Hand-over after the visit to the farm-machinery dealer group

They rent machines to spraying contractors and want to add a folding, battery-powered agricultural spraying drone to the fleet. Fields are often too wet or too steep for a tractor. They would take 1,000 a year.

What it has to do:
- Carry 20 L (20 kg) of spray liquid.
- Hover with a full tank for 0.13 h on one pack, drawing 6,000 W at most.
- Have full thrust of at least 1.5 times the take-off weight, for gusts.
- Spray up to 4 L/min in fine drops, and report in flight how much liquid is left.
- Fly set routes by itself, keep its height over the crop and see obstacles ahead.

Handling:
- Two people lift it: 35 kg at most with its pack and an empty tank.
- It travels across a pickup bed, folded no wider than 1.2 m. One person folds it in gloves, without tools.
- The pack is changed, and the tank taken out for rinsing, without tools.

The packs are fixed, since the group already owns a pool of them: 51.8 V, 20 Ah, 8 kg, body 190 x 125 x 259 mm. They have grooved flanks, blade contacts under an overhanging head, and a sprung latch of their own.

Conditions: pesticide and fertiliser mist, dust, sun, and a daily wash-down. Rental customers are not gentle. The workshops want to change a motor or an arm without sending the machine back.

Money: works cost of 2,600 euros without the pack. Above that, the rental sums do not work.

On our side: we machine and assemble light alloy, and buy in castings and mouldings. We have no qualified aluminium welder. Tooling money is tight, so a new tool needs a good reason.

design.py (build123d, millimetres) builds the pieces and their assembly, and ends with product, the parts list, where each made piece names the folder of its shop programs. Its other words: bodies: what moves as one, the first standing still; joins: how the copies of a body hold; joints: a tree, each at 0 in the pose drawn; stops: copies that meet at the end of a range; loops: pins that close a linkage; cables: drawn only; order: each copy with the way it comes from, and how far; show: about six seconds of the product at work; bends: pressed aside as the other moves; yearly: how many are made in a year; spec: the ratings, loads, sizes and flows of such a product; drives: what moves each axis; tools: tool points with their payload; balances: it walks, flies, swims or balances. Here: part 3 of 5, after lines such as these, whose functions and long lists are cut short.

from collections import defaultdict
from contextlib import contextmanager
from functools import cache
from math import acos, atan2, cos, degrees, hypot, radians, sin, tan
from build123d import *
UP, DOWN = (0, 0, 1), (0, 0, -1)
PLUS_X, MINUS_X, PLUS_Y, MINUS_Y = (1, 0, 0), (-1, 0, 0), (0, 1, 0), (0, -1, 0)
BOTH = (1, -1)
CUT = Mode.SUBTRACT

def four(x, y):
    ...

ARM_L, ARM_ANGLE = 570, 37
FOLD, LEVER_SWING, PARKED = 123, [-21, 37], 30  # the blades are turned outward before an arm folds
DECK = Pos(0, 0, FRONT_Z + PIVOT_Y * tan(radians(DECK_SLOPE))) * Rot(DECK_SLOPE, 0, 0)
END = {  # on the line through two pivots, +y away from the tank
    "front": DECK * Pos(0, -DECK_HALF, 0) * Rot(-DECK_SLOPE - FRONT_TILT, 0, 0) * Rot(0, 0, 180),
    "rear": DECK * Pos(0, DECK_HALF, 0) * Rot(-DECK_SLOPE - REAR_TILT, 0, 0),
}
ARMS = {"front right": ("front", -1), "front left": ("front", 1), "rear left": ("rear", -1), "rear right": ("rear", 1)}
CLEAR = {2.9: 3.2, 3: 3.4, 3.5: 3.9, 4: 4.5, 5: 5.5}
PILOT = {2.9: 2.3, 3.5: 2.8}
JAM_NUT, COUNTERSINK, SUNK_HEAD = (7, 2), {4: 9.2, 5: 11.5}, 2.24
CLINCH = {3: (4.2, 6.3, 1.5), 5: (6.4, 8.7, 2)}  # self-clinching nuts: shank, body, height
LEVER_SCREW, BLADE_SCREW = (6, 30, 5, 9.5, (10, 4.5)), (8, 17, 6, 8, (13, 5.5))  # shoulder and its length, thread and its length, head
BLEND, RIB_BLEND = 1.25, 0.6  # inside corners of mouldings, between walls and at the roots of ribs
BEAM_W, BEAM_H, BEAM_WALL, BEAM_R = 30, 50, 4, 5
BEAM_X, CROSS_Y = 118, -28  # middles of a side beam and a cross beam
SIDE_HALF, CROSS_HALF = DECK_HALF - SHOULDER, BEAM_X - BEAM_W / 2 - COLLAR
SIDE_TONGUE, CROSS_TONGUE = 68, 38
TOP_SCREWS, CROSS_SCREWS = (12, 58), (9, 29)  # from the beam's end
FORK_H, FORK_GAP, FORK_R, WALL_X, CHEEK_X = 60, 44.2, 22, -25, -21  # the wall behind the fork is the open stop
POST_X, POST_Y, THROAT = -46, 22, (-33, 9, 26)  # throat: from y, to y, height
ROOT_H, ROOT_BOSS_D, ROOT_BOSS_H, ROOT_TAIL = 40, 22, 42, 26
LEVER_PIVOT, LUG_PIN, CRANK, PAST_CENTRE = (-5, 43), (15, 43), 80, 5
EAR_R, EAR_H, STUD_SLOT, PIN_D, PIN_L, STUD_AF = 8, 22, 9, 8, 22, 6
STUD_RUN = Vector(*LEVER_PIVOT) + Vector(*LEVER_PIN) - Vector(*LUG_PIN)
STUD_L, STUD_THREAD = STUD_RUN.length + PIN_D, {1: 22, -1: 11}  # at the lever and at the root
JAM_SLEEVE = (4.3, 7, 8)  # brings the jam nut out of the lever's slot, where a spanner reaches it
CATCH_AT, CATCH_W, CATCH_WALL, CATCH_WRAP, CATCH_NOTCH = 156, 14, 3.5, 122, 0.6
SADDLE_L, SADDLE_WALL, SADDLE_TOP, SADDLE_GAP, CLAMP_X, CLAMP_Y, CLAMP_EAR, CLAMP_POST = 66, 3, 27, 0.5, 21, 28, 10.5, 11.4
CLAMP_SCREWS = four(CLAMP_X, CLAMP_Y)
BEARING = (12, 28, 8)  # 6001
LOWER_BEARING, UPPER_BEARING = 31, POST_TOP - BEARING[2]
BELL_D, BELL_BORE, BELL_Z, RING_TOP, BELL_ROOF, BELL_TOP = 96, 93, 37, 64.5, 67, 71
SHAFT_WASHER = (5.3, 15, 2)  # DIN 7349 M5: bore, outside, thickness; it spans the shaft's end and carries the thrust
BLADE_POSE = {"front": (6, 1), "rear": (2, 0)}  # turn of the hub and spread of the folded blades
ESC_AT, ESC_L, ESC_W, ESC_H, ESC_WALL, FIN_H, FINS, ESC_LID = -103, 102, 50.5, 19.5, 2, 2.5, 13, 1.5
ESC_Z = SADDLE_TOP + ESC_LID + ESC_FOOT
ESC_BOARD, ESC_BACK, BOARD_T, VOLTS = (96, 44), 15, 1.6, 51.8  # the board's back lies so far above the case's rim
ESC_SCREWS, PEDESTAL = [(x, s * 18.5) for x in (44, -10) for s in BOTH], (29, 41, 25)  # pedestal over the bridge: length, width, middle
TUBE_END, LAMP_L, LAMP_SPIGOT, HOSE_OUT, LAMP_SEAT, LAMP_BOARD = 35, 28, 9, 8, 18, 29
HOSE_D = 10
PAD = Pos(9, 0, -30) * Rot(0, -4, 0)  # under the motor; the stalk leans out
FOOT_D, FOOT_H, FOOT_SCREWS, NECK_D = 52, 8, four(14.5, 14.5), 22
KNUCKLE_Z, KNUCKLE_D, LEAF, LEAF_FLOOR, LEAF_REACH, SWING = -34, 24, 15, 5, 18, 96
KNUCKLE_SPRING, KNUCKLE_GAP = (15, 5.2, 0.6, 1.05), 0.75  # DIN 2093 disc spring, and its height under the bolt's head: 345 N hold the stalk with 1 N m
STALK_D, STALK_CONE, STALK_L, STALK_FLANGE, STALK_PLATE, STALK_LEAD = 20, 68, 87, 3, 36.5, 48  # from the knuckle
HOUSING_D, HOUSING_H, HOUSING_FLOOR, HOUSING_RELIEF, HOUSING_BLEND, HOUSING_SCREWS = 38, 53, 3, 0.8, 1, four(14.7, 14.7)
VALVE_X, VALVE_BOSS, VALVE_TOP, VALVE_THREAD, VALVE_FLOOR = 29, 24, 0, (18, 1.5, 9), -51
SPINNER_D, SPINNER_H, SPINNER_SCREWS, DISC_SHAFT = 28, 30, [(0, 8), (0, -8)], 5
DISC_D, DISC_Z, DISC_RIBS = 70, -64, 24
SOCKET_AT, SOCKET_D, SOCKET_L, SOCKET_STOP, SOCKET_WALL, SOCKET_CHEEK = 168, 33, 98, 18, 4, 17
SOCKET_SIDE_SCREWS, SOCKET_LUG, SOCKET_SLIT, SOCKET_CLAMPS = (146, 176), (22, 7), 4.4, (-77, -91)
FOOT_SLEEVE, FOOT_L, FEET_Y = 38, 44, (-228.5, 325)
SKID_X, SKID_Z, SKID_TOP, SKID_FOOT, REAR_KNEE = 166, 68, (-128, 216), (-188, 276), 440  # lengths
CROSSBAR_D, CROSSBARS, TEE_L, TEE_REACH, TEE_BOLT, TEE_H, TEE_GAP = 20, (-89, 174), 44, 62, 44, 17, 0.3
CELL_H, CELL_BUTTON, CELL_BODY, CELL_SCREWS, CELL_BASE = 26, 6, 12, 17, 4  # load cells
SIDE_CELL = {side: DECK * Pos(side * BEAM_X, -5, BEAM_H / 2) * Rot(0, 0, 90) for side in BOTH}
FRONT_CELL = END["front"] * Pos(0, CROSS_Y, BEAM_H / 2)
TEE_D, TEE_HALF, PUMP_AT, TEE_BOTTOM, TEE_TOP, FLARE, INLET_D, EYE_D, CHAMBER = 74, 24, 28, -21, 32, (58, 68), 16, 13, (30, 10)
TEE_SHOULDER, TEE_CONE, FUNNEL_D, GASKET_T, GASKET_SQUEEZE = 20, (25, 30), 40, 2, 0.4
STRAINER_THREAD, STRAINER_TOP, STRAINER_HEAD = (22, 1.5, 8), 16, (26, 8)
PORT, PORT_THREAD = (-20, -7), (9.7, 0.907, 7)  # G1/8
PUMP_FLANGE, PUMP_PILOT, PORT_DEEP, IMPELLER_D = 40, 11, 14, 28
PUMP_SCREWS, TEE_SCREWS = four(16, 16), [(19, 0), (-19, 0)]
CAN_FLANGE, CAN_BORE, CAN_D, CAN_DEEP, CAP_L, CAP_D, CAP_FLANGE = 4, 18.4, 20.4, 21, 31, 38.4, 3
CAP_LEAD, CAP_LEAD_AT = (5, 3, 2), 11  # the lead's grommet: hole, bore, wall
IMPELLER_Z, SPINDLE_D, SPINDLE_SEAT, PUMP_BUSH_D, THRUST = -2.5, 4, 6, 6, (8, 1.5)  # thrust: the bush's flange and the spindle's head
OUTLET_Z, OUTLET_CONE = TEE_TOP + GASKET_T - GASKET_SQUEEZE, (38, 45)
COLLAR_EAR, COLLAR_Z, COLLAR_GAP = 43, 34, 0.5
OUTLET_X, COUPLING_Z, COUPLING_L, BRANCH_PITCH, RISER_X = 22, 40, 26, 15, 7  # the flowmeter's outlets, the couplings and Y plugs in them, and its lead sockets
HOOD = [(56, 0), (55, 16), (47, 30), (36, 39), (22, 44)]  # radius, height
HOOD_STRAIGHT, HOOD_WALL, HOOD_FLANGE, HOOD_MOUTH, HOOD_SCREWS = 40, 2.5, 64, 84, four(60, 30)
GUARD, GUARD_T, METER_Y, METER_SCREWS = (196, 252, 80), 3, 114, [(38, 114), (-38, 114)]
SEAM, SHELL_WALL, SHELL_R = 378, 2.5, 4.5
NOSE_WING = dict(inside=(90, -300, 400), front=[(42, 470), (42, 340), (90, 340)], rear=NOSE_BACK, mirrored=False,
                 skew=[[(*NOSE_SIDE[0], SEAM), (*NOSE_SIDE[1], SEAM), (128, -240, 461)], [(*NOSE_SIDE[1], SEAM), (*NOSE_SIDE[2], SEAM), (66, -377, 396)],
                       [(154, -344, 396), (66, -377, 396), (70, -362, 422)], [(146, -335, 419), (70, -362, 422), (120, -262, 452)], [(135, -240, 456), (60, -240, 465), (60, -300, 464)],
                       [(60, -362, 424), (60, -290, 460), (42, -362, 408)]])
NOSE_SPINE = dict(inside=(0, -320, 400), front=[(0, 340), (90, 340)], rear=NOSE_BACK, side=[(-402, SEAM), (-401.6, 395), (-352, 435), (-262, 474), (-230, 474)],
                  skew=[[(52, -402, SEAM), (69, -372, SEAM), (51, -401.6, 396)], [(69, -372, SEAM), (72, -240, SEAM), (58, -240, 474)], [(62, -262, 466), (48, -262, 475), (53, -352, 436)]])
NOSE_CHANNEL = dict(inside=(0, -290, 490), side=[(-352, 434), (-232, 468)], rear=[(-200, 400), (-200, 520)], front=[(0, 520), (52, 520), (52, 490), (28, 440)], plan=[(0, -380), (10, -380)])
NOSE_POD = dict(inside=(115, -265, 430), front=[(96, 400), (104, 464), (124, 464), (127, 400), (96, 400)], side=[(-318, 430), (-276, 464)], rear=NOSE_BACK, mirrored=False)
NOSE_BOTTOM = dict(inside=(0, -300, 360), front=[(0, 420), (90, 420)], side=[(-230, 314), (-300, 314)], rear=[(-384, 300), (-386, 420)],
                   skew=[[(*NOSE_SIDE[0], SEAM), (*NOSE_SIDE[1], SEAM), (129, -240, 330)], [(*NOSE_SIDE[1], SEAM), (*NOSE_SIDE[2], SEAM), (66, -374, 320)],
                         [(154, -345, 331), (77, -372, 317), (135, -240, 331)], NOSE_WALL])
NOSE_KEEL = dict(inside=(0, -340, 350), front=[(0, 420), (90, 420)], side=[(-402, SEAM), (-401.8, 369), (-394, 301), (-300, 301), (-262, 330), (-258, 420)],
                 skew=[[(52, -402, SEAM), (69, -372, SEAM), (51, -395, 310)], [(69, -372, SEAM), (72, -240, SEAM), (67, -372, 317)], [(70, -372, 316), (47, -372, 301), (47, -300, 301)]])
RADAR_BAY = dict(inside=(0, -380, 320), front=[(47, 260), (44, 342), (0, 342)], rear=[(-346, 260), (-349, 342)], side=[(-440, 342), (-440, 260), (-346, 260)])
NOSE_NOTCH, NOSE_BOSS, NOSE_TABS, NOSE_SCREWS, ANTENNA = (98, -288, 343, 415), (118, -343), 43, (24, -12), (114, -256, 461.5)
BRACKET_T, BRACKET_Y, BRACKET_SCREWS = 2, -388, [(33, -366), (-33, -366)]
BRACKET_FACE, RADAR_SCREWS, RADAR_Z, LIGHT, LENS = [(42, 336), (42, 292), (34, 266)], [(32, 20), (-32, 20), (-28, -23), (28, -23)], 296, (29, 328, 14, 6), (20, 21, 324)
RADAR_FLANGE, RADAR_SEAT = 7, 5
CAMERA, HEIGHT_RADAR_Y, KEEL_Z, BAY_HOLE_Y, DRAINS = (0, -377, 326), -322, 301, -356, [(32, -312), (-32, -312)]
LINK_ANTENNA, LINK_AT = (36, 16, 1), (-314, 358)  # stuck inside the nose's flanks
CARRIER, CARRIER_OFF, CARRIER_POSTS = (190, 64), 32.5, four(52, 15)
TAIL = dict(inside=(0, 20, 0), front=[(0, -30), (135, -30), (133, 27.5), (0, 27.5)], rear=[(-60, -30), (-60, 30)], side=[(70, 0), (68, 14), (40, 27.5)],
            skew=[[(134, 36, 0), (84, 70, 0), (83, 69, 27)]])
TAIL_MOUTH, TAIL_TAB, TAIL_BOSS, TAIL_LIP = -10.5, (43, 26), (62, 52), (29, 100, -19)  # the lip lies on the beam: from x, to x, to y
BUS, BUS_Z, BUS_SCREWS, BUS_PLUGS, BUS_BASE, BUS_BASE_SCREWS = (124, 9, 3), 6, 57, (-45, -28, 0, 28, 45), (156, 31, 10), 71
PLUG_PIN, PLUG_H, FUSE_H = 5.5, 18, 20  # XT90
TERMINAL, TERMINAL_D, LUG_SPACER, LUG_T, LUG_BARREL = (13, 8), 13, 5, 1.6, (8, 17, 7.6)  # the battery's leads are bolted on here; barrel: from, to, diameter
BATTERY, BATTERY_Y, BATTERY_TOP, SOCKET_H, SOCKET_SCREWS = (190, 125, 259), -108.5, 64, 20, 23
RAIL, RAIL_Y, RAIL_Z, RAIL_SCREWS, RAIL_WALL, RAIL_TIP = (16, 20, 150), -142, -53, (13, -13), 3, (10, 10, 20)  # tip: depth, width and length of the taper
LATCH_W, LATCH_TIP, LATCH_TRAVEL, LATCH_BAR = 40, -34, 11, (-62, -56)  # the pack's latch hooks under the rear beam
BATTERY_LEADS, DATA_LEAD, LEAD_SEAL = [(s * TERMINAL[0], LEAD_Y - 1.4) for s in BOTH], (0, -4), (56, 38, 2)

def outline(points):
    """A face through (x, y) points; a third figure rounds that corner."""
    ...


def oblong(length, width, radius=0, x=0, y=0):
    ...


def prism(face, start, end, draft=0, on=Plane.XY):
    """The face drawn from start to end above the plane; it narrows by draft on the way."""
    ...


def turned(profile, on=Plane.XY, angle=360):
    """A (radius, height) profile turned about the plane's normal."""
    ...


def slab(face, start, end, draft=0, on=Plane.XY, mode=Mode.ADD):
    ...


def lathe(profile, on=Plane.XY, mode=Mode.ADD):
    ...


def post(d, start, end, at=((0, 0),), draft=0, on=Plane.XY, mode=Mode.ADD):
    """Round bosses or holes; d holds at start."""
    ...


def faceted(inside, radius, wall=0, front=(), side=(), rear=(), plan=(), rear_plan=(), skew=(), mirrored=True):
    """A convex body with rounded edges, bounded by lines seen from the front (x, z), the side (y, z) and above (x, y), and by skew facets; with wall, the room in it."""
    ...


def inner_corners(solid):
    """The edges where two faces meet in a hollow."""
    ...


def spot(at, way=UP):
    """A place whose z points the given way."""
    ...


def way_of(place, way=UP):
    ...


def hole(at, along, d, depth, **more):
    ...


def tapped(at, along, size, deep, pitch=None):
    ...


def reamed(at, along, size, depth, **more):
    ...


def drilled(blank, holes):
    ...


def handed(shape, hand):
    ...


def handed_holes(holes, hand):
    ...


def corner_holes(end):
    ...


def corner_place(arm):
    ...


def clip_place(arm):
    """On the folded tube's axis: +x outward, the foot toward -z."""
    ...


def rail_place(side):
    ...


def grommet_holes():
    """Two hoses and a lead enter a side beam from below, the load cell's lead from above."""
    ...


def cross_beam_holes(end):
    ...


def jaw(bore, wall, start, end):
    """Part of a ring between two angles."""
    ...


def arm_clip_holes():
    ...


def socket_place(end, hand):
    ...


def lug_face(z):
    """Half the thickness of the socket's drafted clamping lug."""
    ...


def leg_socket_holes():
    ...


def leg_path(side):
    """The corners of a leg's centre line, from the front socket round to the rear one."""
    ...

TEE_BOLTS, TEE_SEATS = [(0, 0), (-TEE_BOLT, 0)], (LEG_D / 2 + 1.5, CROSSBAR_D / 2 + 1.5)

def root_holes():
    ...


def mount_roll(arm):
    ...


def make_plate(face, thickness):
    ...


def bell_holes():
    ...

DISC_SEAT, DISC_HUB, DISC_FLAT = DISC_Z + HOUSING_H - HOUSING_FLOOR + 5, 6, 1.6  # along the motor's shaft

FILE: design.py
@cache
def impeller_moulding():
    with BuildPart() as impeller:
        lathe([(0, IMPELLER_Z), (IMPELLER_D / 2, IMPELLER_Z), (IMPELLER_D / 2, -0.8), (5.6, -0.8), (5.5, 4.5), (4.5, 4.5), (4.35, CAN_DEEP - 0.5), (0, CAN_DEEP - 0.5)])
        with PolarLocations(10, 6):
            slab(oblong(7.4, 1.6), IMPELLER_Z, 0.7 - CHAMBER[1], 1)
        post(PUMP_BUSH_D - 0.1, IMPELLER_Z, CAN_DEEP, draft=0.6, mode=CUT)
    return impeller.part


def impeller_holes():
    return [reamed((0, 0, CAN_DEEP - 0.5), DOWN, PUMP_BUSH_D, CAN_DEEP + 4)]


@cache
def make_impeller():
    return drilled(impeller_moulding(), impeller_holes())


@cache
def make_pump_cap():
    with BuildPart() as cap:
        slab(oblong(PUMP_FLANGE, PUMP_FLANGE, 4), 0, CAP_FLANGE, 1)
        lathe([(0, 0), (CAP_D / 2, 0), (CAP_D / 2 - 0.5, CAP_L, 3), (0, CAP_L)])
        lathe([(0, 0), (CAP_D / 2 - 2, 0), (CAP_D / 2 - 2.3, CAP_L - 2, 1), (0, CAP_L - 2)], mode=CUT)
        post(CLEAR[2.9], 0, CAP_FLANGE, PUMP_SCREWS, mode=CUT)
        post(CAP_LEAD[0], CAP_L - CAP_LEAD[2], CAP_L, [(0, -CAP_LEAD_AT)], mode=CUT)
    return cap.part


@cache
def make_elbow():
    """Push-in elbow, G1/8 with its own sealing ring: the thread points to -z, the tube leaves along +x."""
    bend = Plane.YZ.shift_origin((0, 0, 13))
    with BuildPart() as elbow:
        post(PORT_THREAD[0], -5.5, 0)
        post(13, 0, 19)
        post(15, -7, 22, on=bend)
        post(6.5, -5.5, 13, mode=CUT)
        post(HOSE_D, -4, 22, on=bend, mode=CUT)
    return elbow.part


COLLAR_GROOVE = [(0, 10), (FLARE[0] / 2 + 0.5, 10), (FLARE[0] / 2 + 0.5, TEE_CONE[0] + 0.5), (FLARE[1] / 2 + 0.6, TEE_CONE[1] + 0.6), (FLARE[1] / 2 + 0.6, OUTLET_CONE[0] - 0.84),
                 (FLARE[0] / 2 + 1.5, OUTLET_CONE[1] - 2.1), (FLARE[0] / 2 + 1.5, 55), (0, 55)]


@cache
def make_collar_half():
    """Draws the tee's flare up to the tank's; it lies toward +y."""
    slim, wide = (d / 2 for d in FLARE)
    ears = Plane((0, 0, COLLAR_Z), x_dir=PLUS_X, z_dir=PLUS_Y)
    with BuildPart() as half:
        lathe([(r, COLLAR_Z + z) for r, z in ((0, -11), (slim, -11), (wide + 4.5, -6), (wide + 4.5, 6), (slim, 12.5), (0, 12.5))])
        slab(oblong(2 * COLLAR_EAR + 12, 13, 5), 0, 5, 1.5, on=ears)
        lathe(COLLAR_GROOVE, mode=CUT)
        post(CLEAR[4], 0, 5, [(COLLAR_EAR, 0), (-COLLAR_EAR, 0)], on=ears, mode=CUT)
        split(bisect_by=ears.offset(COLLAR_GAP))
    return half.part


def hood_body(wall=0):
    """A bell drawn out fore and aft."""
    rim = [(r - wall * (1 - (z / 44) ** 3), z - wall * (z / 44) ** 2) for r, z in HOOD]
    section = [(0, -wall), (rim[0][0], -wall), *((r, z, 12) for r, z in rim[1:]), (0, rim[-1][1])]
    whole = [*section[1:-1], *((-r, z, *round_) for r, z, *round_ in reversed(section[1:-1]))]
    ends = [Rot(0, 0, turn) * Pos(0, HOOD_STRAIGHT, 0) * turned(section, angle=180) for turn in (0, 180)]
    return prism(outline(whole), -HOOD_STRAIGHT, HOOD_STRAIGHT, on=Plane.XZ).fuse(*ends)


def hood_notch():
    return prism(oblong(64, 50, 0, y=HOOD_STRAIGHT + 55), -1, 24, 3)


@cache
def make_pump_hood():
    with BuildPart() as hood:
        add(hood_body())
        slab(oblong(2 * HOOD_FLANGE, 2 * (HOOD_FLANGE + HOOD_STRAIGHT), HOOD_FLANGE - 1), 0, HOOD_WALL)
        fillet(inner_corners(hood.part), BLEND)
        for x in (-6, 6):
            slab(outline([(HOOD_STRAIGHT + 40, 0), (HOOD_STRAIGHT + 61, 0), (HOOD_STRAIGHT + 56, 24), (HOOD_STRAIGHT + 40, 30)]), x - 1, x + 1, on=Plane(x_dir=MINUS_Y, z_dir=MINUS_X, origin=(0, 0, 0)))
        fillet(inner_corners(hood.part), RIB_BLEND)
        add(hood_body(HOOD_WALL), mode=CUT)
        fillet(hood.faces().sort_by(Axis.Z)[0].inner_wires().edges(), BLEND + HOOD_WALL)
        add(hood_notch(), mode=CUT)
        post(HOOD_MOUTH, 20, 50, draft=-1, mode=CUT)
        post(CLEAR[3], 0, HOOD_WALL, HOOD_SCREWS, mode=CUT)
    return hood.part


@cache
def guard_outline():
    with BuildSketch() as plate:
        add(oblong(*GUARD))
        with Locations(*TEE_SCREWS):
            Circle(CLEAR[3.5] / 2, mode=CUT)
        with Locations(*HOOD_SCREWS, *METER_SCREWS):
            Circle(1.25, mode=CUT)
        Circle(STRAINER_HEAD[0] / 2 + 1, mode=CUT)
        with Locations(*four(32, 56)):
            Circle(3, mode=CUT)  # drains
    return plate.face()


def guard_holes():
    return [tapped((x, y, GUARD_T), DOWN, 3, GUARD_T + 1) for x, y in HOOD_SCREWS + METER_SCREWS]

@cache
def make_guard_plate():
    return drilled(make_plate(guard_outline, GUARD_T), guard_holes())


@cache
def make_flowmeter():
    """Two channels, in at the front and out at the top, with the hub for the pumps' leads and two sealed sockets for the frame's."""
    with BuildPart() as meter:
        slab(oblong(84, 12, 3), 0, HOOD_WALL)
        slab(oblong(66, 18, 3), 0, 32)
        post(15, 32, COUPLING_Z, [(s * OUTLET_X, 0) for s in BOTH])
        post(11, 32, COUPLING_Z + 6, [(s * RISER_X, 0) for s in BOTH])
        post(HOSE_D, 12, COUPLING_Z, [(s * OUTLET_X, 0) for s in BOTH], mode=CUT)
        post(HOSE_D, -2, 9, [(s * OUTLET_X, 14) for s in BOTH], on=Plane.XZ, mode=CUT)
        post(CLEAR[3], 0, HOOD_WALL, [(x, 0) for x, _ in METER_SCREWS], mode=CUT)
    return meter.part


@cache
def make_coupling():
    """Its valve is held open by the Y plug's stem, and shuts when that is pulled; the valve is left out"""
    with BuildPart() as coupling:
        lathe([(3.5, -18), (HOSE_D / 2 + 0.02, -18), (HOSE_D / 2 + 0.02, 0), (8, 0), (8, COUPLING_L - 6), (9, COUPLING_L - 6), (9, COUPLING_L), (HOSE_D / 2, COUPLING_L),
               (HOSE_D / 2, COUPLING_L - 18), (3.5, COUPLING_L - 18)])
    return coupling.part


@cache
def make_hose_branch():
    """A push-in Y whose stem plugs into a coupling. Pulled out, it frees the tank from the frame's hoses."""
    sockets = [(0, s * BRANCH_PITCH / 2) for s in BOTH]
    with BuildPart() as branch:
        post(HOSE_D + 0.04, -18, 2)
        slab(oblong(14, BRANCH_PITCH + 14, 6.5), 2, 28)
        post(7, -18, 6, mode=CUT)
        slab(oblong(7, BRANCH_PITCH + 7, 3), 5, 11, mode=CUT)
        post(HOSE_D, 11, 28, sockets, mode=CUT)
    return branch.part


@cache
def outlet_gasket_outline():
    with BuildSketch() as gasket:
        Circle(FLARE[1] / 2 + 0.5)
        Circle(FUNNEL_D / 2 + 1, mode=CUT)
    return gasket.face()


# ================================================================ nose and tail
def nose_top_body(wall=0):
    with BuildPart() as nose:
        add(faceted(radius=SHELL_R, wall=wall, **NOSE_SPINE))
        for shape in (NOSE_WING, NOSE_POD):
            add([handed(faceted(radius=SHELL_R, wall=wall, **shape), hand) for hand in BOTH])
        add(faceted(radius=SHELL_R, wall=-wall, **NOSE_CHANNEL), mode=CUT)
    return nose.part


def nose_bottom_body(wall=0):
    with BuildPart() as nose:
        for shape in (NOSE_BOTTOM, NOSE_KEEL):
            add(faceted(radius=SHELL_R, wall=wall, **shape))
        add(faceted(radius=2, wall=-wall, **RADAR_BAY), mode=CUT)
    return nose.part


def corner_notches(z):
    """Room for the two front corners, from the seam to z."""
    x, y = NOSE_NOTCH[:2]
    return [prism(oblong(100, 80, x=s * (x + 50), y=y + 40), SEAM + (1 if z < SEAM else -1), z, 3) for s in BOTH]


NOSE_BOSSES = [NOSE_BOSS, (-NOSE_BOSS[0], NOSE_BOSS[1])]
BEAM_TOP = Plane(END["front"] * Pos(0, CROSS_Y, BEAM_H / 2))  # of the front beam


def beam_notch():
    return prism(oblong(300, 44), -40, 0, on=BEAM_TOP)


def lead_notch():
    """For the front load cell's lead."""
    return prism(oblong(8, 30, y=8), 0, 9, 9, on=BEAM_TOP)


@cache
def nose_top_moulding():
    with BuildPart() as shell:
        add(nose_top_body())
        for s in BOTH:
            slab(oblong(18, 27, 4, x=s * NOSE_TABS, y=5), 0, SHELL_WALL, on=BEAM_TOP)
        add(nose_top_body(SHELL_WALL), mode=CUT)
        for x, y in NOSE_BOSSES:
            add(turned([(0, SEAM), (3.8, SEAM), (4.4, 440), (0, 440)], Plane((x, y, 0))) & nose_top_body(SHELL_WALL / 2))
        split(bisect_by=Plane.XY.offset(SEAM))
        fillet(inner_corners(shell.part), BLEND)
        post(4.8, SEAM, SEAM + 22, NOSE_BOSSES, 0.5, mode=CUT)
        post(PILOT[3.5] + 0.1, SEAM + 22, SEAM + 37, NOSE_BOSSES, 0.5, mode=CUT)
        add([beam_notch(), lead_notch(), *corner_notches(NOSE_NOTCH[3])], mode=CUT)
    return shell.part


def nose_top_holes():
    return [hole(BEAM_TOP.from_local_coords((s * NOSE_TABS, 0, SHELL_WALL)), -BEAM_TOP.z_dir, CLEAR[4], SHELL_WALL + 1) for s in BOTH]


@cache
def make_nose_top():
    return drilled(nose_top_moulding(), nose_top_holes())


BAY_TOP = RADAR_BAY["front"][-1][1]
BEAM_FACE, REAR_FACE = (Plane(end * Pos(0, CROSS_Y + BEAM_W / 2, 0) * Rot(-90, 0, 0) * Rot(0, 0, 180)) for end in END.values())  # z away from the tank, y up


def radar_step():
    """The recess over the radar."""
    step = prism(outline([(-410, 361), (-399.5, 361), (-397.3, BAY_TOP - 2), (-410, BAY_TOP - 2)]), -39, 39, on=Plane.YZ)
    return step.fillet(RIB_BLEND, step.edges())


@cache
def nose_bottom_moulding():
    with BuildPart() as shell:
        add(nose_bottom_body())
        add(nose_bottom_body(SHELL_WALL), mode=CUT)
        for x, y in NOSE_BOSSES:
            add(turned([(0, SEAM), (6, SEAM), (7, 310), (0, 310)], Plane((x, y, 0))) & nose_bottom_body(SHELL_WALL / 2))
        post(7.4, BAY_TOP + 1, BAY_TOP + 14, BRACKET_SCREWS, 1)
        split(bisect_by=Plane.XY.offset(SEAM), keep=Keep.BOTTOM)
        fillet(inner_corners(shell.part), BLEND)
        post(9.4, 310, SEAM - 3, NOSE_BOSSES, 0.7, mode=CUT)
        post(CLEAR[3.5], SEAM - 3, SEAM, NOSE_BOSSES, mode=CUT)
        post(PILOT[3.5] + 0.1, BAY_TOP, BAY_TOP + 12.5, BRACKET_SCREWS, 0.5, mode=CUT)
        post(9, BAY_TOP, BAY_TOP + SHELL_WALL, [(0, BAY_HOLE_Y)], mode=CUT)  # for the radar's and the camera's leads
        post(10, KEEL_Z, KEEL_Z + SHELL_WALL, [(0, HEIGHT_RADAR_Y)], mode=CUT)
        post(5, KEEL_Z, KEEL_Z + SHELL_WALL, DRAINS, mode=CUT)
        add([radar_step(), *corner_notches(NOSE_NOTCH[2])], mode=CUT)
    return shell.part


NOSE_WALL_SCREWS = [(s * NOSE_SCREWS[0], NOSE_SCREWS[1]) for s in BOTH]


def nose_bottom_holes():
    return [hole(BEAM_FACE.from_local_coords((x, z, 0)), BEAM_FACE.z_dir, CLEAR[4], SHELL_WALL + 1) for x, z in NOSE_WALL_SCREWS + CARRIER_POSTS if z < 0]


@cache
def make_nose_bottom():
    return drilled(nose_bottom_moulding(), nose_bottom_holes())


BRACKET_FRONT = Plane((0, BRACKET_Y, 0), x_dir=PLUS_X, z_dir=MINUS_Y)  # the bracket's front face
BRACKET_BACK = -352


@cache
def bracket_face_outline():
    with BuildSketch() as face:
        add(outline([(x, z, 3) if k else (x, BAY_TOP - 2 * BRACKET_T) for side in BOTH for k, (x, z) in list(enumerate((side * a, b) for a, b in BRACKET_FACE))[::side]]))
        for s in BOTH:
            add(oblong(*LIGHT[2:], 2, s * LIGHT[0], LIGHT[1]), mode=CUT)
        add(oblong(*LENS[:2], 3, 0, LENS[2]), mode=CUT)
        add(oblong(16, 10, 3, 0, RADAR_Z), mode=CUT)  # for the radar's lead
        with Locations(*((x, RADAR_Z + z) for x, z in RADAR_SCREWS)):
            Circle(CLINCH[3][0] / 2, mode=CUT)
    return face.face()


@cache
def bracket_top_outline():
    start, half = BRACKET_Y + 2 * BRACKET_T, BRACKET_FACE[0][0]
    with BuildSketch() as top:
        add(outline([(half, start), (half, BRACKET_BACK, 3), (6, BRACKET_BACK), (6, -362, 2), (-6, -362, 2), (-6, BRACKET_BACK), (-half, BRACKET_BACK, 3), (-half, start)]))
        with Locations(*BRACKET_SCREWS):
            Circle(CLEAR[3.5] / 2, mode=CUT)
    return top.face()


@cache
def make_radar_bracket():
    half = BRACKET_FACE[0][0]
    with BuildPart() as bracket:
        slab(bracket_face_outline(), 0, -BRACKET_T, on=BRACKET_FRONT)
        slab(bracket_top_outline(), BAY_TOP - BRACKET_T, BAY_TOP)
        slab(jaw(2 * BRACKET_T, BRACKET_T, 90, 180), -half, half, on=Plane.YZ.shift_origin((0, BRACKET_Y + 2 * BRACKET_T, BAY_TOP - 2 * BRACKET_T)))
    return bracket.part


@cache
def make_front_radar():
    """z forward from its back; its radome looks ahead, and the camera looks down over the dip in its top."""
    half = [(17, 15), (22, 26), (41, 26, 3), (41, -4, 3), (33, -29, 3)]
    with BuildPart() as radar:
        slab(outline(half + [(-x, z, *r) for x, z, *r in reversed(half)]), 0, RADAR_FLANGE)
        slab(oblong(46, 40, 4, y=-6), RADAR_FLANGE, 12, 10)
        post(CLEAR[3], 0, RADAR_FLANGE, RADAR_SCREWS, mode=CUT)
        post(6.4, RADAR_SEAT, RADAR_FLANGE, RADAR_SCREWS, mode=CUT)
    return radar.part


@cache
def make_headlight():
    with BuildPart() as light:
        slab(oblong(LIGHT[2] - 0.2, LIGHT[3] - 0.2, 2), 0, BRACKET_T + 1)
        slab(oblong(LIGHT[2] + 4, LIGHT[3] + 3, 1), -7, 0)
    return light.part


def link_place(side):
    """On the inside of the lower shell's flank, z inward."""
    a, b, c = (Vector(side * x, y, z) for x, y, z in NOSE_BOTTOM["skew"][0])
    inward = (b - a).cross(c - a).normalized()
    inward = inward if inward.X * side < 0 else -inward
    y, z = LINK_AT
    x = a.X - (inward.Y * (y - a.Y) + inward.Z * (z - a.Z)) / inward.X
    return Plane(Vector(x, y, z) + inward * SHELL_WALL, x_dir=a - b, z_dir=inward).location


@cache
def make_gimbal_base():
    """About the tilt axis (x); it hangs under the radar bracket."""
    roof = BAY_TOP - BRACKET_T - CAMERA[2]
    with BuildPart() as base:
        post(16, -18, -8.2, on=Plane.YZ)
        slab(oblong(8, 14, 1, x=-13.5, y=1), 0, roof)
        post(3.05, -14, -8, on=Plane.YZ, mode=CUT)
    return base.part


@cache
def make_camera():
    with BuildPart() as camera:
        slab(oblong(14, 14, 3), -8, 8, on=Plane.YZ)
        post(9, 6, 11, on=Plane.XZ)
        post(3, -13.9, -8, on=Plane.YZ)
    return camera.part


MODULES = {  # place, length, its socket's place and room
    "Flight controller": (0, 84, 0, (49, 8)), "Power module": (-77, 34, -88, (8, 13)), "Positioning module": (77, 34, 88, (8, 11))}
MODULE_W, SOCKET_ROW = 58, 1
MODULE_FEET = [(0, s * (MODULE_W / 2 - 5)) for s in BOTH]


@cache
def make_module(name):
    """A cased board that plugs into the carrier's back, z away from it."""
    x, length, socket, room = MODULES[name]
    with BuildPart() as module:
        slab(oblong(length, MODULE_W, 5), 2, 18)
        post(7, 0, 2, MODULE_FEET)
        with GridLocations(7, 1, int(length / 7) - 1, 1):
            slab(oblong(2, MODULE_W - 12), 18, 22)
        slab(oblong(*room, x=x - socket, y=SOCKET_ROW), 0, 9, mode=CUT)
        post(3, 0, 8, MODULE_FEET, mode=CUT)
    return module.part


MODULE_SCREWS = [(x, y) for x, *_ in MODULES.values() for _, y in MODULE_FEET]


@cache
def make_carrier_board():
    with BuildPart() as board:
        slab(oblong(*CARRIER, 4), 0, BOARD_T)
        post(4.3, 0, BOARD_T, CARRIER_POSTS, mode=CUT)
        post(3.2, 0, BOARD_T, MODULE_SCREWS, mode=CUT)
    return board.part


def tail_notches():
    """The rear arms' leads leave through these."""
    return [prism(oblong(20, 26, x=s * 134, y=TAIL_MOUTH + 8), -1, THROAT[2] / 2, 4) for s in BOTH]


@cache
def make_tail_shell():
    """Used twice, the lower one turned over: one boss has a pilot, the other a clear hole."""
    pilot, clear = (TAIL_BOSS[0], TAIL_BOSS[1]), (-TAIL_BOSS[0], TAIL_BOSS[1])
    with BuildPart() as shell:
        add(faceted(radius=SHELL_R, **TAIL))
        add(faceted(radius=SHELL_R, wall=SHELL_WALL, **TAIL), mode=CUT)
        within = faceted(radius=SHELL_R, wall=SHELL_WALL / 2, **TAIL)
        add(turned([(0, 0), (3.6, 0), (4, 30), (0, 30)], Plane((*pilot, 0))) & within)
        add(turned([(0, 0), (6, 0), (6.5, 30), (0, 30)], Plane((*clear, 0))) & within)
        post(PILOT[3.5] + 0.1, 0, 16, [pilot], 0.5, mode=CUT)
        post(8.6, 30, 3, [clear], 1, mode=CUT)
        post(CLEAR[3.5], 0, 3, [clear], mode=CUT)
        split(bisect_by=Plane((0, TAIL_MOUTH, 0), z_dir=PLUS_Y))
        for s in BOTH:
            slab(oblong(TAIL_TAB[1], 30, 4, x=s * TAIL_TAB[0], y=CROSS_Y + 8), BEAM_H / 2, BEAM_H / 2 + SHELL_WALL)
            slab(oblong(TAIL_LIP[1] - TAIL_LIP[0], 12, x=s * (TAIL_LIP[0] + TAIL_LIP[1]) / 2, y=TAIL_LIP[2] + 6), BEAM_H / 2, BEAM_H / 2 + SHELL_WALL)
        add(tail_notches(), mode=CUT)
        post(CLEAR[4], BEAM_H / 2, BEAM_H, [(s * TAIL_TAB[0], CROSS_Y) for s in BOTH], mode=CUT)
        slab(oblong(42, 54, 5, y=TAIL_MOUTH), BEAM_H / 2 - 1, BEAM_H, mode=CUT)  # for the battery leads
        split(bisect_by=Plane.XY)
    return shell.part


@cache
def lead_seal_outline():
    """Covers the opening over the busbars, and grips the battery leads; in the lower shell its holes drain."""
    length, width, _ = LEAD_SEAL
    with BuildSketch() as seal:
        add(oblong(length, width, 4, y=CROSS_Y + BEAM_W / 2 - 1 + width / 2))
        for (x, y), d in (*((lead, 6) for lead in BATTERY_LEADS), (DATA_LEAD, 2.5)):
            with Locations((x, y)):
                Circle(0.46 * d, mode=CUT)
            add(oblong(1, width, x=x, y=y - width / 2), mode=CUT)
    return seal.face()


BUS_BOLTS, TERMINALS = four(BUS_SCREWS, BUS_Z), [(s * TERMINAL[0], s * TERMINAL[1]) for s in BOTH]


@cache
def make_busbar_base():
    """A ribbed tray; z = 0 on the beam."""
    length, width, high = BUS_BASE
    with BuildPart() as base:
        slab(oblong(length - 26, width, 4), 0, high, 1)
        fillet(base.edges().group_by(Axis.Z)[-1], 2)
        slab(oblong(length, 14, 3), 0, 3)
        slab(oblong(length - 31, width - 5, 1.5), 0, high - 2.5, 1, mode=CUT)
        fillet(inner_corners(base.part), BLEND)
        post(6.4, high - 2, 0, BUS_BOLTS, 1)
        slab(oblong(BUS[0], 1.7, 0.5), high, high + 2 * BUS[2], 1)  # keeps the bars apart, and stands above them between the sockets
        fillet(inner_corners(base.part), RIB_BLEND)
        post(TERMINAL_D + 0.6, high - 2, high - 5.5, TERMINALS, 1)
        for x in BUS_PLUGS:
            slab(oblong(11, 4, x=x), high + BUS[2] - 0.1, high + 2 * BUS[2], mode=CUT)
        post(CLINCH[5][1] + 0.9, high, high - 3.5, TERMINALS, 1, mode=CUT)
        post(PILOT[2.9] + 0.1, high, 1.5, BUS_BOLTS, 0.5, mode=CUT)
        post(CLEAR[4], 0, 3, [(s * BUS_BASE_SCREWS, 0) for s in BOTH], mode=CUT)
    return base.part


@cache
def busbar_outline():
    """The plus bar; the minus bar is the same, turned round. Insulated all over, but at the terminal and the pins."""
    with BuildSketch() as bar:
        add(oblong(*BUS[:2], 1, y=BUS_Z))
        with Locations(TERMINAL):
            Circle(TERMINAL_D / 2 - 0.1)
            Circle(CLINCH[5][0] / 2, mode=CUT)
        with Locations(*((s * BUS_SCREWS, BUS_Z) for s in BOTH)):
            Circle(CLEAR[2.9] / 2, mode=CUT)
        with Locations(*((x, PLUG_PIN) for x in BUS_PLUGS)):
            Circle(2.3, mode=CUT)
    return bar.face()


@cache
def make_lug():
    """A tinned copper tube lug; its barrel points to +y."""
    start, end, d = LUG_BARREL
    barrel = Plane((0, 0, d / 2), x_dir=PLUS_X, z_dir=PLUS_Y)
    with BuildPart() as lug:
        slab(outline([(5.5, -5.5, 5.4), (5.5, start - 1), (2.5, start + 1), (-2.5, start + 1), (-5.5, start - 1), (-5.5, -5.5, 5.4)]), 0, LUG_T)
        post(d - 0.2, start, end, on=barrel)
        post(6, start + 2, end, on=barrel, mode=CUT)
        post(5.3, 0, LUG_T, mode=CUT)
    return lug.part


PLUG_PINS = [(0, s * PLUG_PIN) for s in BOTH]


def plug_outline():
    return outline([(5, -10.5), (5, 7.5), (2, 10.5), (-2, 10.5), (-5, 7.5), (-5, -10.5)])


@cache
def make_power_socket():
    """XT90: its two pins are soldered into the busbars."""
    with BuildPart() as socket:
        slab(plug_outline(), 0, PLUG_H)
        post(4.5, -BUS[2], 0, PLUG_PINS)
        post(4.5, PLUG_H - 10, PLUG_H, PLUG_PINS, mode=CUT)
    return socket.part


@cache
def make_feed_fuse():
    """The plug of the nose's thin lead, with a blade fuse in it."""
    with BuildPart() as fuse:
        slab(plug_outline(), 0, FUSE_H)
        post(4.53, -9, 0, PLUG_PINS)
    return fuse.part


@cache
def make_battery_socket():
    """The contacts float in their slots, whose mouths are funnels."""
    with BuildPart() as socket:
        slab(oblong(56, 26, 3), 0, CELL_BASE)
        slab(oblong(36, 26, 3), 0, SOCKET_H)
        with GridLocations(4, 1, 8, 1):
            slab(oblong(2.4, 17), SOCKET_H - 10, SOCKET_H, mode=CUT)
            slab(oblong(3.8, 18.4), SOCKET_H, SOCKET_H - 1.5, 24, mode=CUT)
        post(CLEAR[4], 0, CELL_BASE, [(s * SOCKET_SCREWS, 0) for s in BOTH], mode=CUT)
    return socket.part


LATCH_Z = -BEAM_H / 2 - 0.3


@cache
def make_battery():
    """In the rear pivots' axes. Its grooves run on the rails, its head plugs into the socket."""
    wide, deep, high = BATTERY
    plug, bottom, floor, half = BEAM_H / 2 + SOCKET_H, BATTERY_TOP - high, BEAM_X - BEAM_W / 2 - RAIL[0] - 0.3, RAIL[1] / 2 + 0.3
    back, front = LATCH_BAR
    with BuildPart() as battery:
        slab(oblong(wide, deep, 10, y=BATTERY_Y), bottom, BATTERY_TOP)
        slab(oblong(100, 50, 6, y=CROSS_Y - 10), plug, BATTERY_TOP)
        with Locations((0, CROSS_Y)), GridLocations(4, 1, 8, 1):
            slab(oblong(1, 14), plug - 8, plug)
        slab(outline([(-60, BATTERY_TOP), (60, BATTERY_TOP), (52, BATTERY_TOP + 36, 8), (-52, BATTERY_TOP + 36, 8)]), -BATTERY_Y - 10, -BATTERY_Y + 10, on=Plane.XZ)
        slab(oblong(84, 22, 6, y=BATTERY_TOP + 13), 0, 200, on=Plane.XZ, mode=CUT)
        for s in BOTH:
            slab(oblong(20, 2 * half, x=s * (floor + 10), y=RAIL_Y), bottom, RAIL_Z + RAIL[2] / 2 + 1, mode=CUT)
            slab(oblong(28, 2 * half + 8, x=s * (floor + 10), y=RAIL_Y), bottom, bottom + 15, 15, mode=CUT)  # the groove's mouth is a funnel
        slab(oblong(LATCH_W + 0.2, front - back + LATCH_TRAVEL, y=(back + front - LATCH_TRAVEL) / 2), LATCH_Z - 12, BATTERY_TOP, mode=CUT)
        slab(oblong(LATCH_W + 0.2, 20, y=front + 10), LATCH_Z - 12, LATCH_Z + 0.05, mode=CUT)
    return battery.part


@cache
def make_battery_latch():
    """Sprung, inside the pack: its nose ramps past the beam and hooks under it. The thumb of the hand on the handle draws it back."""
    back, front = LATCH_BAR
    with BuildPart() as latch:
        slab(outline([(back, LATCH_Z - 12), (LATCH_TIP - LATCH_TRAVEL, LATCH_Z - 12), (LATCH_TIP, LATCH_Z - 1), (LATCH_TIP, LATCH_Z), (front, LATCH_Z),
                      (front, BATTERY_TOP + 14, 2), (back, BATTERY_TOP + 14, 2)]), -LATCH_W / 2, LATCH_W / 2, on=Plane.YZ)
    return latch.part


# ================================================================ layout, in the order of assembly
PLACES, BODIES, STEPS = defaultdict(list), defaultdict(list), [[]]
JOINS, JOINTS, LOOPS, STOPS, DRIVES, BENDS = [], [], [], [], [], []
HERE = Location()


def xyz(vector):
    return [round(value, 4) for value in vector]


def enter(piece, body, place):
    PLACES[piece].append(place)
    BODIES[body].append(f"{piece}-{len(PLACES[piece])}")
    return BODIES[body][-1]


def put(piece, body, *places, way=UP, travel=40, axes=None, join=None, **how):
    """Places copies and brings them in from way, which is given in the piece's own axes unless others are named."""
    copies, by_way = [enter(piece, body, place) for place in places], defaultdict(list)
    for copy, place in zip(copies, places):
        by_way[tuple(xyz(way_of(axes or place, way)))].append(copy)
        if join:
            JOINS.append([copy, *join])
    STEPS[-1] += [{"put": names, **(how or {"from": list(side), "travel": travel})} for side, names in by_way.items()]
    return copies[0]


def put_unit(fixed, moving, bodies, place, way=UP, travel=40):
    """The two parts of a bought unit go in together."""
    pair = [enter(piece, body, place) for piece, body in zip((fixed, moving), bodies)]
    STEPS[-1].append({"put": pair, "from": xyz(way_of(place, way)), "travel": travel})
    return pair


@contextmanager
def aside(name, axes=HERE, way=UP, travel=60, path=None):
    """What is put meanwhile is built as a group, and then brought in."""
    STEPS.append([])
    yield
    steps = STEPS.pop()
    move = {"path": [xyz(way_of(axes, leg)) for leg in path]} if path else {"from": xyz(way_of(axes, way)), "travel": travel}
    STEPS[-1] += [{"group": name, "steps": steps}, {"put": ["@" + name], **move}]


def screws(name, body, axes, points, z=0, way=UP, reach=2):
    """Screws whose heads bear at these points, and face the given way; reach is how deep they lie."""
    return put(name, body, *(axes * spot(p if len(p) == 3 else (*p, z), way) for p in points), travel=float(name.split("x")[-1]) + reach)


def screws_in(name, body, axes, holes):
    d, length = map(float, name.split()[-1].lstrip("M").split("x"))
    seats = [h["at"] + h["along"] * max(0, h.get("countersink", 0) - SUNK_HEAD * d) / 2 for h in holes]
    return put(name, body, *(axes * spot(seat, -h["along"]) for seat, h in zip(seats, holes)), travel=length + 2)


def nuts(size, body, axes, points, z=0, way=DOWN):
    return put(f"Nut M{size}", body, *(axes * spot(p if len(p) == 3 else (*p, z), way) for p in points), travel=12)


def hinge(name, on, place, axis=UP, **more):
    JOINTS.append({"name": name, "type": "hinge", "on": on, "moves": name, "at": xyz(place.position), "axis": xyz(way_of(place, axis)), **more})


SIDES = {"left": -1, "right": 1}
SIDE_BEAM = {side: DECK * Pos(side * BEAM_X, 0, 0) for side in BOTH}
CROSS_BEAM = {end: axes * Pos(0, CROSS_Y, 0) for end, axes in END.items()}


def build_side(name):
    side = SIDES[name]
    beam = put(f"Side beam {name}", "frame", SIDE_BEAM[side])
    for grommet, h in zip(("Cell lead grommet", "Riser grommet", "Grommet", "Grommet"), grommet_holes()):
        put(grommet, "frame", SIDE_BEAM[side] * spot(h["at"], h["along"]), way=DOWN, travel=8, join=(beam, "snap"))
    for end, way in (("front", MINUS_Y), ("rear", PLUS_Y)):
        corner = put(f"Corner {end} {name}", "frame", corner_place(f"{end} {name}"), way=way, axes=DECK, travel=SIDE_TONGUE + 5, join=(beam, "glue"))
        JOINS.append([corner, f"Cross beam {end}-1", "glue"])
    screws("Button screw with thread lock M5x12", "frame", SIDE_BEAM[side], [(0, s * (SIDE_HALF - at)) for s in BOTH for at in TOP_SCREWS], BEAM_H / 2)


def build_frame():
    """Bonded with epoxy in a jig that holds the four pivots. The screws are tightened when it has cured, and so bear on a filled gap."""
    build_side("left")
    for end, place in CROSS_BEAM.items():
        put(f"Cross beam {end}", "frame", place, way=PLUS_X, axes=HERE, travel=CROSS_TONGUE + 5)
    with aside("right side", way=PLUS_X, travel=CROSS_TONGUE + 5):
        build_side("right")
    for end, place in CROSS_BEAM.items():
        screws_in("Button screw with thread lock M5x12", "frame", place, [h for h in cross_beam_holes(end) if "tap" not in h])


def build_landing_gear():
    for name, side in SIDES.items():
        sockets = [("front", -side), ("rear", side)]
        with aside(f"{name} leg", DECK, (side * 0.6, 0, -0.8), 40):
            leg = put(f"Leg {name}", "frame", HERE)
            put("Foot", "frame", *(spot((leg_path(side)[1].X, y - FOOT_L / 2, FOOT_SLEEVE / 2), PLUS_Y) for y in FEET_Y), join=(leg, "press"), along=leg)  # stretched on
            for end, hand in sockets:
                place = socket_place(end, hand)
                put(f"Leg socket {'right' if hand > 0 else 'left'} hand", "frame", place, travel=SOCKET_L, join=(leg, "clamp"))
                screws("Cap screw M4x20", "frame", place, [(hand * SOCKET_LUG[0], lug_face(z), z) for z in SOCKET_CLAMPS], way=PLUS_Y)
                nuts(4, "frame", place, [(hand * SOCKET_LUG[0], -lug_face(z), z) for z in SOCKET_CLAMPS], way=MINUS_Y)
        for end, hand in sockets:
            screws_in("Button screw M5x16", "frame", socket_place(end, hand), handed_holes(leg_socket_holes()[:3], hand))
    for y in CROSSBARS:
        tees = [Pos(side * SKID_X, y, SKID_Z) * Rot(0, 0, 90 - 90 * side) for side in BOTH]
        put("Tee half", "frame", *(tee * Rot(180, 0, 0) for tee in tees))
        put("Crossbar", "frame", Pos(0, y, SKID_Z))
        put("Tee half", "frame", *tees)
        for tee in tees:
            for name, bolt, seat in zip(("Cap screw M4x35", "Cap screw M4x30"), TEE_BOLTS, TEE_SEATS):
                put(name, "frame", tee * Pos(*bolt, seat), travel=45)
                put("Nut M4", "frame", tee * Pos(*bolt, -seat) * Rot(180, 0, 0), travel=12)


CLIPS = {}


def build_fittings():
    for arm in ARMS:
        CLIPS[arm] = put("Arm clip", "frame", clip_place(arm), way=PLUS_X)
        screws_in("Button screw M4x10", "frame", clip_place(arm), arm_clip_holes())
    for cell in (*SIDE_CELL.values(), FRONT_CELL):
        put("Load cell", "frame", cell)
        screws("Button screw M4x8", "frame", cell, [(CELL_SCREWS, 0), (-CELL_SCREWS, 0)], CELL_BASE)
    for side in BOTH:
        put("Battery rail", "frame", rail_place(side), way=PLUS_X)
        screws("Button screw M4x8", "frame", rail_place(side), [(RAIL_WALL, 0, z) for z in RAIL_SCREWS], way=PLUS_X, reach=RAIL[0])


BATTERY_SOCKET = CROSS_BEAM["rear"] * Pos(0, 0, BEAM_H / 2)
BUS_FACE = REAR_FACE.location * Pos(0, 0, BUS_BASE[2] + BUS[2])


def build_tail():
    put("Battery socket", "frame", BATTERY_SOCKET)
    screws("Button screw M4x8", "frame", BATTERY_SOCKET, [(s * SOCKET_SCREWS, 0) for s in BOTH], CELL_BASE)
    put("Busbar base", "frame", REAR_FACE.location)
    screws("Button screw M4x8", "frame", REAR_FACE.location, [(s * BUS_BASE_SCREWS, 0) for s in BOTH], 3)
    with aside("busbars", BUS_FACE):
        bars = [put("Busbar", "frame", BUS_FACE * Pos(0, 0, -BUS[2]) * Rot(0, 0, turn)) for turn in (0, 180)]
        for bar, (x, y) in zip(bars, TERMINALS):
            put("Clinch nut M5", "frame", BUS_FACE * spot((x, y, -BUS[2]), DOWN), travel=5, join=(bar, "press"))
        sockets = [put("Power socket", "frame", BUS_FACE * Pos(x, 0, 0)) for x in BUS_PLUGS]
        JOINS.extend([socket, bar, "solder"] for socket in sockets for bar in bars)
    screws("Tapping screw 2.9x9.5", "frame", BUS_FACE, BUS_BOLTS)
    put("Lug spacer", "frame", *(BUS_FACE * Pos(x, y, 0) for x, y in TERMINALS))
    put("Battery lug", "frame", *(BUS_FACE * Pos(x, y, LUG_SPACER) for x, y in TERMINALS))
    screws("Button screw with thread lock M5x12", "frame", BUS_FACE, TERMINALS, LUG_SPACER + LUG_T)
    put("Feed fuse", "frame", BUS_FACE * Pos(0, 0, PLUG_H), travel=12, join=(sockets[BUS_PLUGS.index(0)], "press"))


def close_tail():
    """After the arms' leads are plugged in."""
    shells = [END["rear"], END["rear"] * Rot(0, 180, 0)]
    covers = [put("Tail shell", "frame", shell) for shell in shells]
    for shell, cover in zip(shells, covers):
        put("Lead seal", "frame", shell * Pos(0, 0, BEAM_H / 2 + SHELL_WALL), join=(cover, "glue"))
        screws("Button screw M4x8", "frame", shell, [(s * TAIL_TAB[0], CROSS_Y) for s in BOTH], BEAM_H / 2 + SHELL_WALL)
        screws("Tapping screw 3.5x13", "frame", shell, [(-TAIL_BOSS[0], TAIL_BOSS[1])], 3)


CARRIER_AT = BEAM_FACE.location * Pos(0, 0, CARRIER_OFF)


def build_nose():
    face, front = BEAM_FACE.location, BRACKET_FRONT.location
    shell = put("Nose bottom", "frame", HERE, way=UP, axes=face, travel=60)
    screws("Button screw M4x8", "frame", face, NOSE_WALL_SCREWS, SHELL_WALL)
    put("Link antenna", "frame", *map(link_place, BOTH), travel=10, join=(shell, "glue"))
    put("Standoff 30", "frame", *(face * Pos(x, z, SHELL_WALL) for x, z in CARRIER_POSTS if z < 0), travel=10)
    put("Standoff 32.5", "frame", *(face * Pos(x, z, 0) for x, z in CARRIER_POSTS if z > 0), travel=10)
    with aside("avionics", face, path=[(0, 0, 25), (0, 80, 0)]):
        put("Carrier board", "frame", CARRIER_AT)
        for name, (x, *_) in MODULES.items():
            put(name, "frame", CARRIER_AT * Pos(x, 0, 0) * Rot(0, 180, 0))
        screws("Button screw M3x8", "frame", CARRIER_AT, MODULE_SCREWS, BOARD_T)
    screws("Button screw M4x8", "frame", CARRIER_AT, CARRIER_POSTS, BOARD_T, reach=14)
    put("Height radar", "frame", spot((0, HEIGHT_RADAR_Y, KEEL_Z), DOWN), travel=10, join=(shell, "glue"))
    with aside("radar", way=DOWN):
        bracket = put("Radar bracket", "frame", HERE)
        put("Clinch nut M3", "frame", *(front * spot((x, RADAR_Z + z, -BRACKET_T), DOWN) for x, z in RADAR_SCREWS), travel=5, join=(bracket, "press"))
        put("Front radar", "frame", front * Pos(0, RADAR_Z, 0))
        screws("Button screw in stainless M3x10", "frame", front * Pos(0, RADAR_Z, 0), RADAR_SCREWS, RADAR_SEAT)
        put("Headlight", "frame", *(front * Pos(s * LIGHT[0], LIGHT[1], -BRACKET_T) for s in BOTH), way=DOWN, travel=6, join=(bracket, "glue"))
        gimbal = put_unit("Gimbal base", "Camera", ("frame", "camera"), Pos(CAMERA), PLUS_Y)
        JOINS.append([gimbal[0], bracket, "glue"])
    hinge("camera", "frame", Pos(CAMERA), PLUS_X, range=[-15, 25])
    DRIVES.append({"joint": "camera", "by": gimbal, "rated": 0.02, "peak": 0.04, "speed": 120, "brake": False})
    screws("Tapping screw 3.5x13", "frame", HERE, BRACKET_SCREWS, BAY_TOP - BRACKET_T, DOWN)
    with aside("nose cover"):
        cover = put("Nose top", "frame", HERE)
        put("Antenna", "frame", *(spot((s * ANTENNA[0], *ANTENNA[1:]), DOWN) for s in BOTH), travel=20, join=(cover, "glue"))
    screws_in("Button screw M4x8", "frame", HERE, nose_top_holes())
    screws("Tapping screw 3.5x38", "frame", HERE, NOSE_BOSSES, SEAM - 3, DOWN)


def arm_axes(arm):
    """At the pivot, x along the arm."""
    return corner_place(arm) * Rot(0, 0, 90 - ARMS[arm][1] * (90 - ARM_ANGLE))


def lock_axes(arm):
    """As the arm's, with y toward the lever: a left-handed arm has its root turned over."""
    return arm_axes(arm) * Rot(90 - 90 * ARMS[arm][1], 0, 0)


def motor_axes(arm):
    return arm_axes(arm) * Pos(ARM_L, 0, 0) * Rot(mount_roll(arm), 0, 0)


def rotor_axes(arm):
    end, hand = ARMS[arm]
    return motor_axes(arm) * Rot(0, 0, 90 + hand * BLADE_POSE[end][0])

def stalk_axes(arm):
    """Of the foot, the stalk and the atomizer's housing."""
    end, hand = ARMS[arm]
    foot = motor_axes(arm) * PAD * Rot(0, 0, 0 if end == "front" else -90)
    stalk = foot * Pos(0, 0, KNUCKLE_Z) * Rot(0 if end == "front" else -SWING, 0, 0)
    return foot, stalk, stalk * Pos(0, 0, -STALK_L) * Rot(0, 0, 0 if end == "front" else 90 - 90 * hand)


def lamp_axes(arm):
    return motor_axes(arm) * Plane((TUBE_END, 0, 0), x_dir=UP, z_dir=PLUS_X).location


def build_motor(arm):
    body, rotor, axes, bell_axes = f"arm {arm}", f"rotor {arm}", motor_axes(arm), rotor_axes(arm)
    base = put("Motor base", body, axes)
    for z, way in ((LOWER_BEARING, DOWN), (UPPER_BEARING, UP)):
        if way == UP:
            put("Shaft spacer", rotor, axes * Pos(0, 0, LOWER_BEARING + BEARING[2]), travel=25)
        outer, _ = put_unit("Bearing outer ring", "Bearing inner ring", (body, rotor), axes * Pos(0, 0, z), way, 15)
        JOINS.append([outer, base, "press"])
    stator = put("Stator", body, axes, join=(base, "glue"))
    with aside(f"bell {arm}", axes):
        bell = put("Motor bell", rotor, bell_axes)
        magnets = put("Magnet ring", rotor, axes, way=DOWN, join=(bell, "glue"))
        put("Motor shaft", rotor, bell_axes, way=DOWN, travel=50)
        screws_in("Countersunk screw with thread lock M4x8", rotor, bell_axes, bell_holes())
    put("Shaft washer", rotor, axes * Pos(0, 0, LOWER_BEARING - SHAFT_WASHER[2]), way=DOWN, travel=8)
    screws("Button screw with thread lock M5x12", rotor, axes, [(0, 0)], LOWER_BEARING - SHAFT_WASHER[2], DOWN)
    hinge(rotor, body, axes * Pos(0, 0, BELL_TOP))
    # At 51.5 kg a rotor hovers at 2300 rpm with 125 N and 5.3 N m (1280 W); at 3000 rpm it gives 213 N for 9.1 N m (2860 W).
    DRIVES.append({"joint": rotor, "by": [stator, magnets], "rated": 6.5, "peak": 13, "speed": 18000, "brake": False})


def case_axes(arm):
    return motor_axes(arm) * Pos(ESC_AT, 0, ESC_Z)


def build_controller(arm):
    """The leads are drawn through tube, lid and gasket, and joined to the board, before the case goes on."""
    body, axes, case = f"arm {arm}", motor_axes(arm) * Pos(ESC_AT, 0, 0), case_axes(arm)
    put("Saddle", body, axes)
    lid = put("Controller lid", body, axes * Pos(0, 0, SADDLE_TOP))
    put("Controller gasket", body, axes * Pos(0, 0, SADDLE_TOP + ESC_LID), join=(lid, "glue"))
    with aside(f"controller {arm}", axes):
        cover = put("Controller case", body, case)
        put("Thermal pad", body, case * Pos(PEDESTAL[2], 0, ESC_BACK), way=DOWN, join=(cover, "glue"))
        board = put("Controller board", body, case * Pos(0, 0, ESC_BACK) * Rot(180, 0, 0))
        screws("Tapping screw 2.9x6.5", body, case, ESC_SCREWS, ESC_BACK - BOARD_T, DOWN)
        socket = put("Phase socket", body, case, way=DOWN, join=(board, "solder"))
        JOINS.append([socket, cover, "glue"])
    put("Strap", body, *(axes * Pos(s * CLAMP_X, 0, 0) * Rot(180, 0, 0) for s in BOTH))
    screws("Cap screw with thread lock M4x45", body, axes, CLAMP_SCREWS, -CLAMP_EAR, DOWN)


def build_atomizer(arm):
    body, swings, disc = f"arm {arm}", f"stalk {arm}", f"disc {arm}"
    foot, stalk, housing = stalk_axes(arm)
    spinner, knuckle = housing * Pos(0, 0, HOUSING_FLOOR - HOUSING_H), foot * Pos(0, 0, KNUCKLE_Z)
    fixed = put("Stalk foot", body, foot, way=DOWN)
    screws("Tapping screw 2.9x16", body, foot, FOOT_SCREWS, -FOOT_H, DOWN)
    with aside(f"atomizer {arm}", foot, MINUS_X, 40):
        put("Atomizer housing", swings, housing)
        motor = put_unit("Atomizer motor", "Atomizer rotor", (swings, disc), spinner, travel=75)
        screws("Button screw M3x8", swings, housing, SPINNER_SCREWS, -HOUSING_H, DOWN)
        put("Atomizer disc", disc, housing * Pos(0, 0, DISC_Z), way=DOWN)
        nuts(4, disc, spinner, [(0, 0)], DISC_SEAT - DISC_HUB)
        put("Valve", swings, housing * Pos(VALVE_X, 0, VALVE_TOP))
        moving = put("Stalk", swings, stalk)
        put("Lead socket", swings, stalk, way=MINUS_Y, travel=10, join=(moving, "glue"))
        screws("Tapping screw 2.9x9.5", swings, housing, HOUSING_SCREWS, STALK_FLANGE)
    put("Knuckle spring", body, knuckle * spot((LEAF_FLOOR, 0, 0), PLUS_X))
    screws("Cap screw M5x20", body, knuckle, [(LEAF_FLOOR + KNUCKLE_GAP, 0, 0)], way=PLUS_X)
    nuts(5, body, knuckle, [(-LEAF_FLOOR, 0, 0)], way=MINUS_X)
    hinge(swings, body, knuckle, PLUS_X, range=[-SWING, 0] if ARMS[arm][0] == "front" else [0, SWING], holds_by=[fixed, moving])
    hinge(disc, swings, spinner)
    DRIVES.append({"joint": disc, "by": motor, "rated": 0.04, "peak": 0.08, "speed": 90000, "brake": False})  # top speed up to 1.25 L/min a disc


def build_arm(arm):
    body, axes, lock, motor = f"arm {arm}", arm_axes(arm), lock_axes(arm), motor_axes(arm)
    with aside(f"bushed root {arm}", axes, PLUS_X, 70):
        root = put("Arm root", body, lock)
        put("Pivot bush", body, *(axes * spot((0, 0, s * ROOT_BOSS_H / 2), (0, 0, s)) for s in BOTH), travel=10, join=(root, "press"))
    put("Pivot pin", "frame", corner_place(arm), way=DOWN, travel=FORK_H)
    screws_in("Countersunk screw with thread lock M5x12", "frame", corner_place(arm), corner_holes(ARMS[arm][0])[:1])  # 2 N m: the arm still swings
    handle, catch = build_lock(arm)
    with aside(f"whole arm {arm}", axes, PLUS_X, CATCH_AT):
        tube = put(f"Arm tube {arm}", body, motor * Pos(-ARM_L, 0, 0), join=(root, "glue"))
        build_controller(arm)
        put("Saddle", body, motor)
        put("Lower saddle", body, motor * Rot(180, 0, 0))
        with aside(f"motor {arm}", motor):
            build_motor(arm)
        screws("Cap screw with thread lock M4x45", body, motor, CLAMP_SCREWS, -CLAMP_EAR, DOWN)
        with aside(f"lamp {arm}", axes, PLUS_X, 20):
            cap = put("Lamp cap", body, lamp_axes(arm), join=(tube, "glue"))
            put("Lamp board", body, lamp_axes(arm) * Pos(0, 0, LAMP_SEAT - BOARD_T), way=DOWN, join=(cap, "glue"))
        build_atomizer(arm)
    screws_in("Countersunk screw with thread lock M4x50", body, lock, root_holes()[-1:])
    fold_arm(arm, handle, catch, tube)


def knee(fold):
    """The angle between lever and stud when the arm is folded so far."""
    span = (Vector(*LUG_PIN).rotate(Axis.Z, -fold) - Vector(*LEVER_PIVOT)).length
    return degrees(acos((CRANK**2 + STUD_RUN.length**2 - span**2) / (2 * CRANK * STUD_RUN.length)))


STUD_TURN = round(knee(0) + knee(FOLD) - 0.01, 2)


def stud_axes(arm):
    """At the pin in the root's lug, x along the stud."""
    return lock_axes(arm) * Pos(*LUG_PIN) * Rot(0, 0, degrees(atan2(STUD_RUN.Y, STUD_RUN.X)))


def build_lock(arm):
    """A toggle: the lever on the corner pushes the root against its stop through the stud."""
    lever, stud, lock, line = f"lever {arm}", f"stud {arm}", lock_axes(arm), stud_axes(arm)
    put("Fine cross pin", stud, line, travel=PIN_L + 5)
    put("Lock stud", stud, line * spot((STUD_RUN.length / 2, 0, 0), PLUS_X), travel=12)
    sleeve = STUD_RUN.length - PIN_D / 2 - JAM_SLEEVE[2]
    put("Jam nut", stud, line * spot((sleeve - JAM_NUT[1], 0, 0), PLUS_X), travel=STUD_THREAD[1])
    put("Jam sleeve", stud, line * spot((sleeve, 0, 0), PLUS_X), travel=STUD_THREAD[1])
    with aside(f"latch {arm}", line, path=[(PIN_D + 2, 0, 0), (0, 60, 0)]):
        handle = put("Lock lever", lever, lock * Pos(*LEVER_PIVOT))
        put("Cross pin", stud, line * Pos(STUD_RUN.length, 0, 0), travel=PIN_L + 5)
        catch = put("Lever catch", lever, lock * Plane((LEVER_PIVOT[0] + CATCH_AT, 0, 0), x_dir=PLUS_Y, z_dir=PLUS_X).location, travel=25, join=(handle, "snap"))
    upright = arm_axes(arm) * Pos(LEVER_PIVOT[0], ARMS[arm][1] * LEVER_PIVOT[1], 0)
    put("Lever pivot", lever, upright * Pos(0, 0, -LEVER_SCREW[1] / 2), travel=45)
    nuts(5, lever, upright, [(0, 0)], -LEVER_SCREW[1] / 2)
    return handle, catch


def fold_arm(arm, handle, catch, tube):
    """The lever swings out, and back as the arm folds into its clip."""
    body, lever, stud, lock, line = f"arm {arm}", f"lever {arm}", f"stud {arm}", lock_axes(arm), stud_axes(arm)
    hinge(stud, lever, line * Pos(STUD_RUN.length, 0, 0), range=[0, STUD_TURN], after={f"rotor {arm}": -ARMS[arm][1] * PARKED}, holds_by=[CLIPS[arm], tube])
    hinge(lever, "frame", lock * Pos(*LEVER_PIVOT), range=LEVER_SWING)
    hinge(body, "frame", lock, DOWN, range=[-0.2, FOLD])  # below 0 the toggle springs over its dead centre
    LOOPS.append({"between": [stud, body], "at": xyz(line.position), "axis": xyz(way_of(lock))})
    STOPS.extend([{"joint": stud, "at": 0, "between": [handle, tube]}, {"joint": stud, "at": STUD_TURN, "between": [tube, CLIPS[arm]]}])
    BENDS.extend([[catch, tube], [CLIPS[arm], tube]])
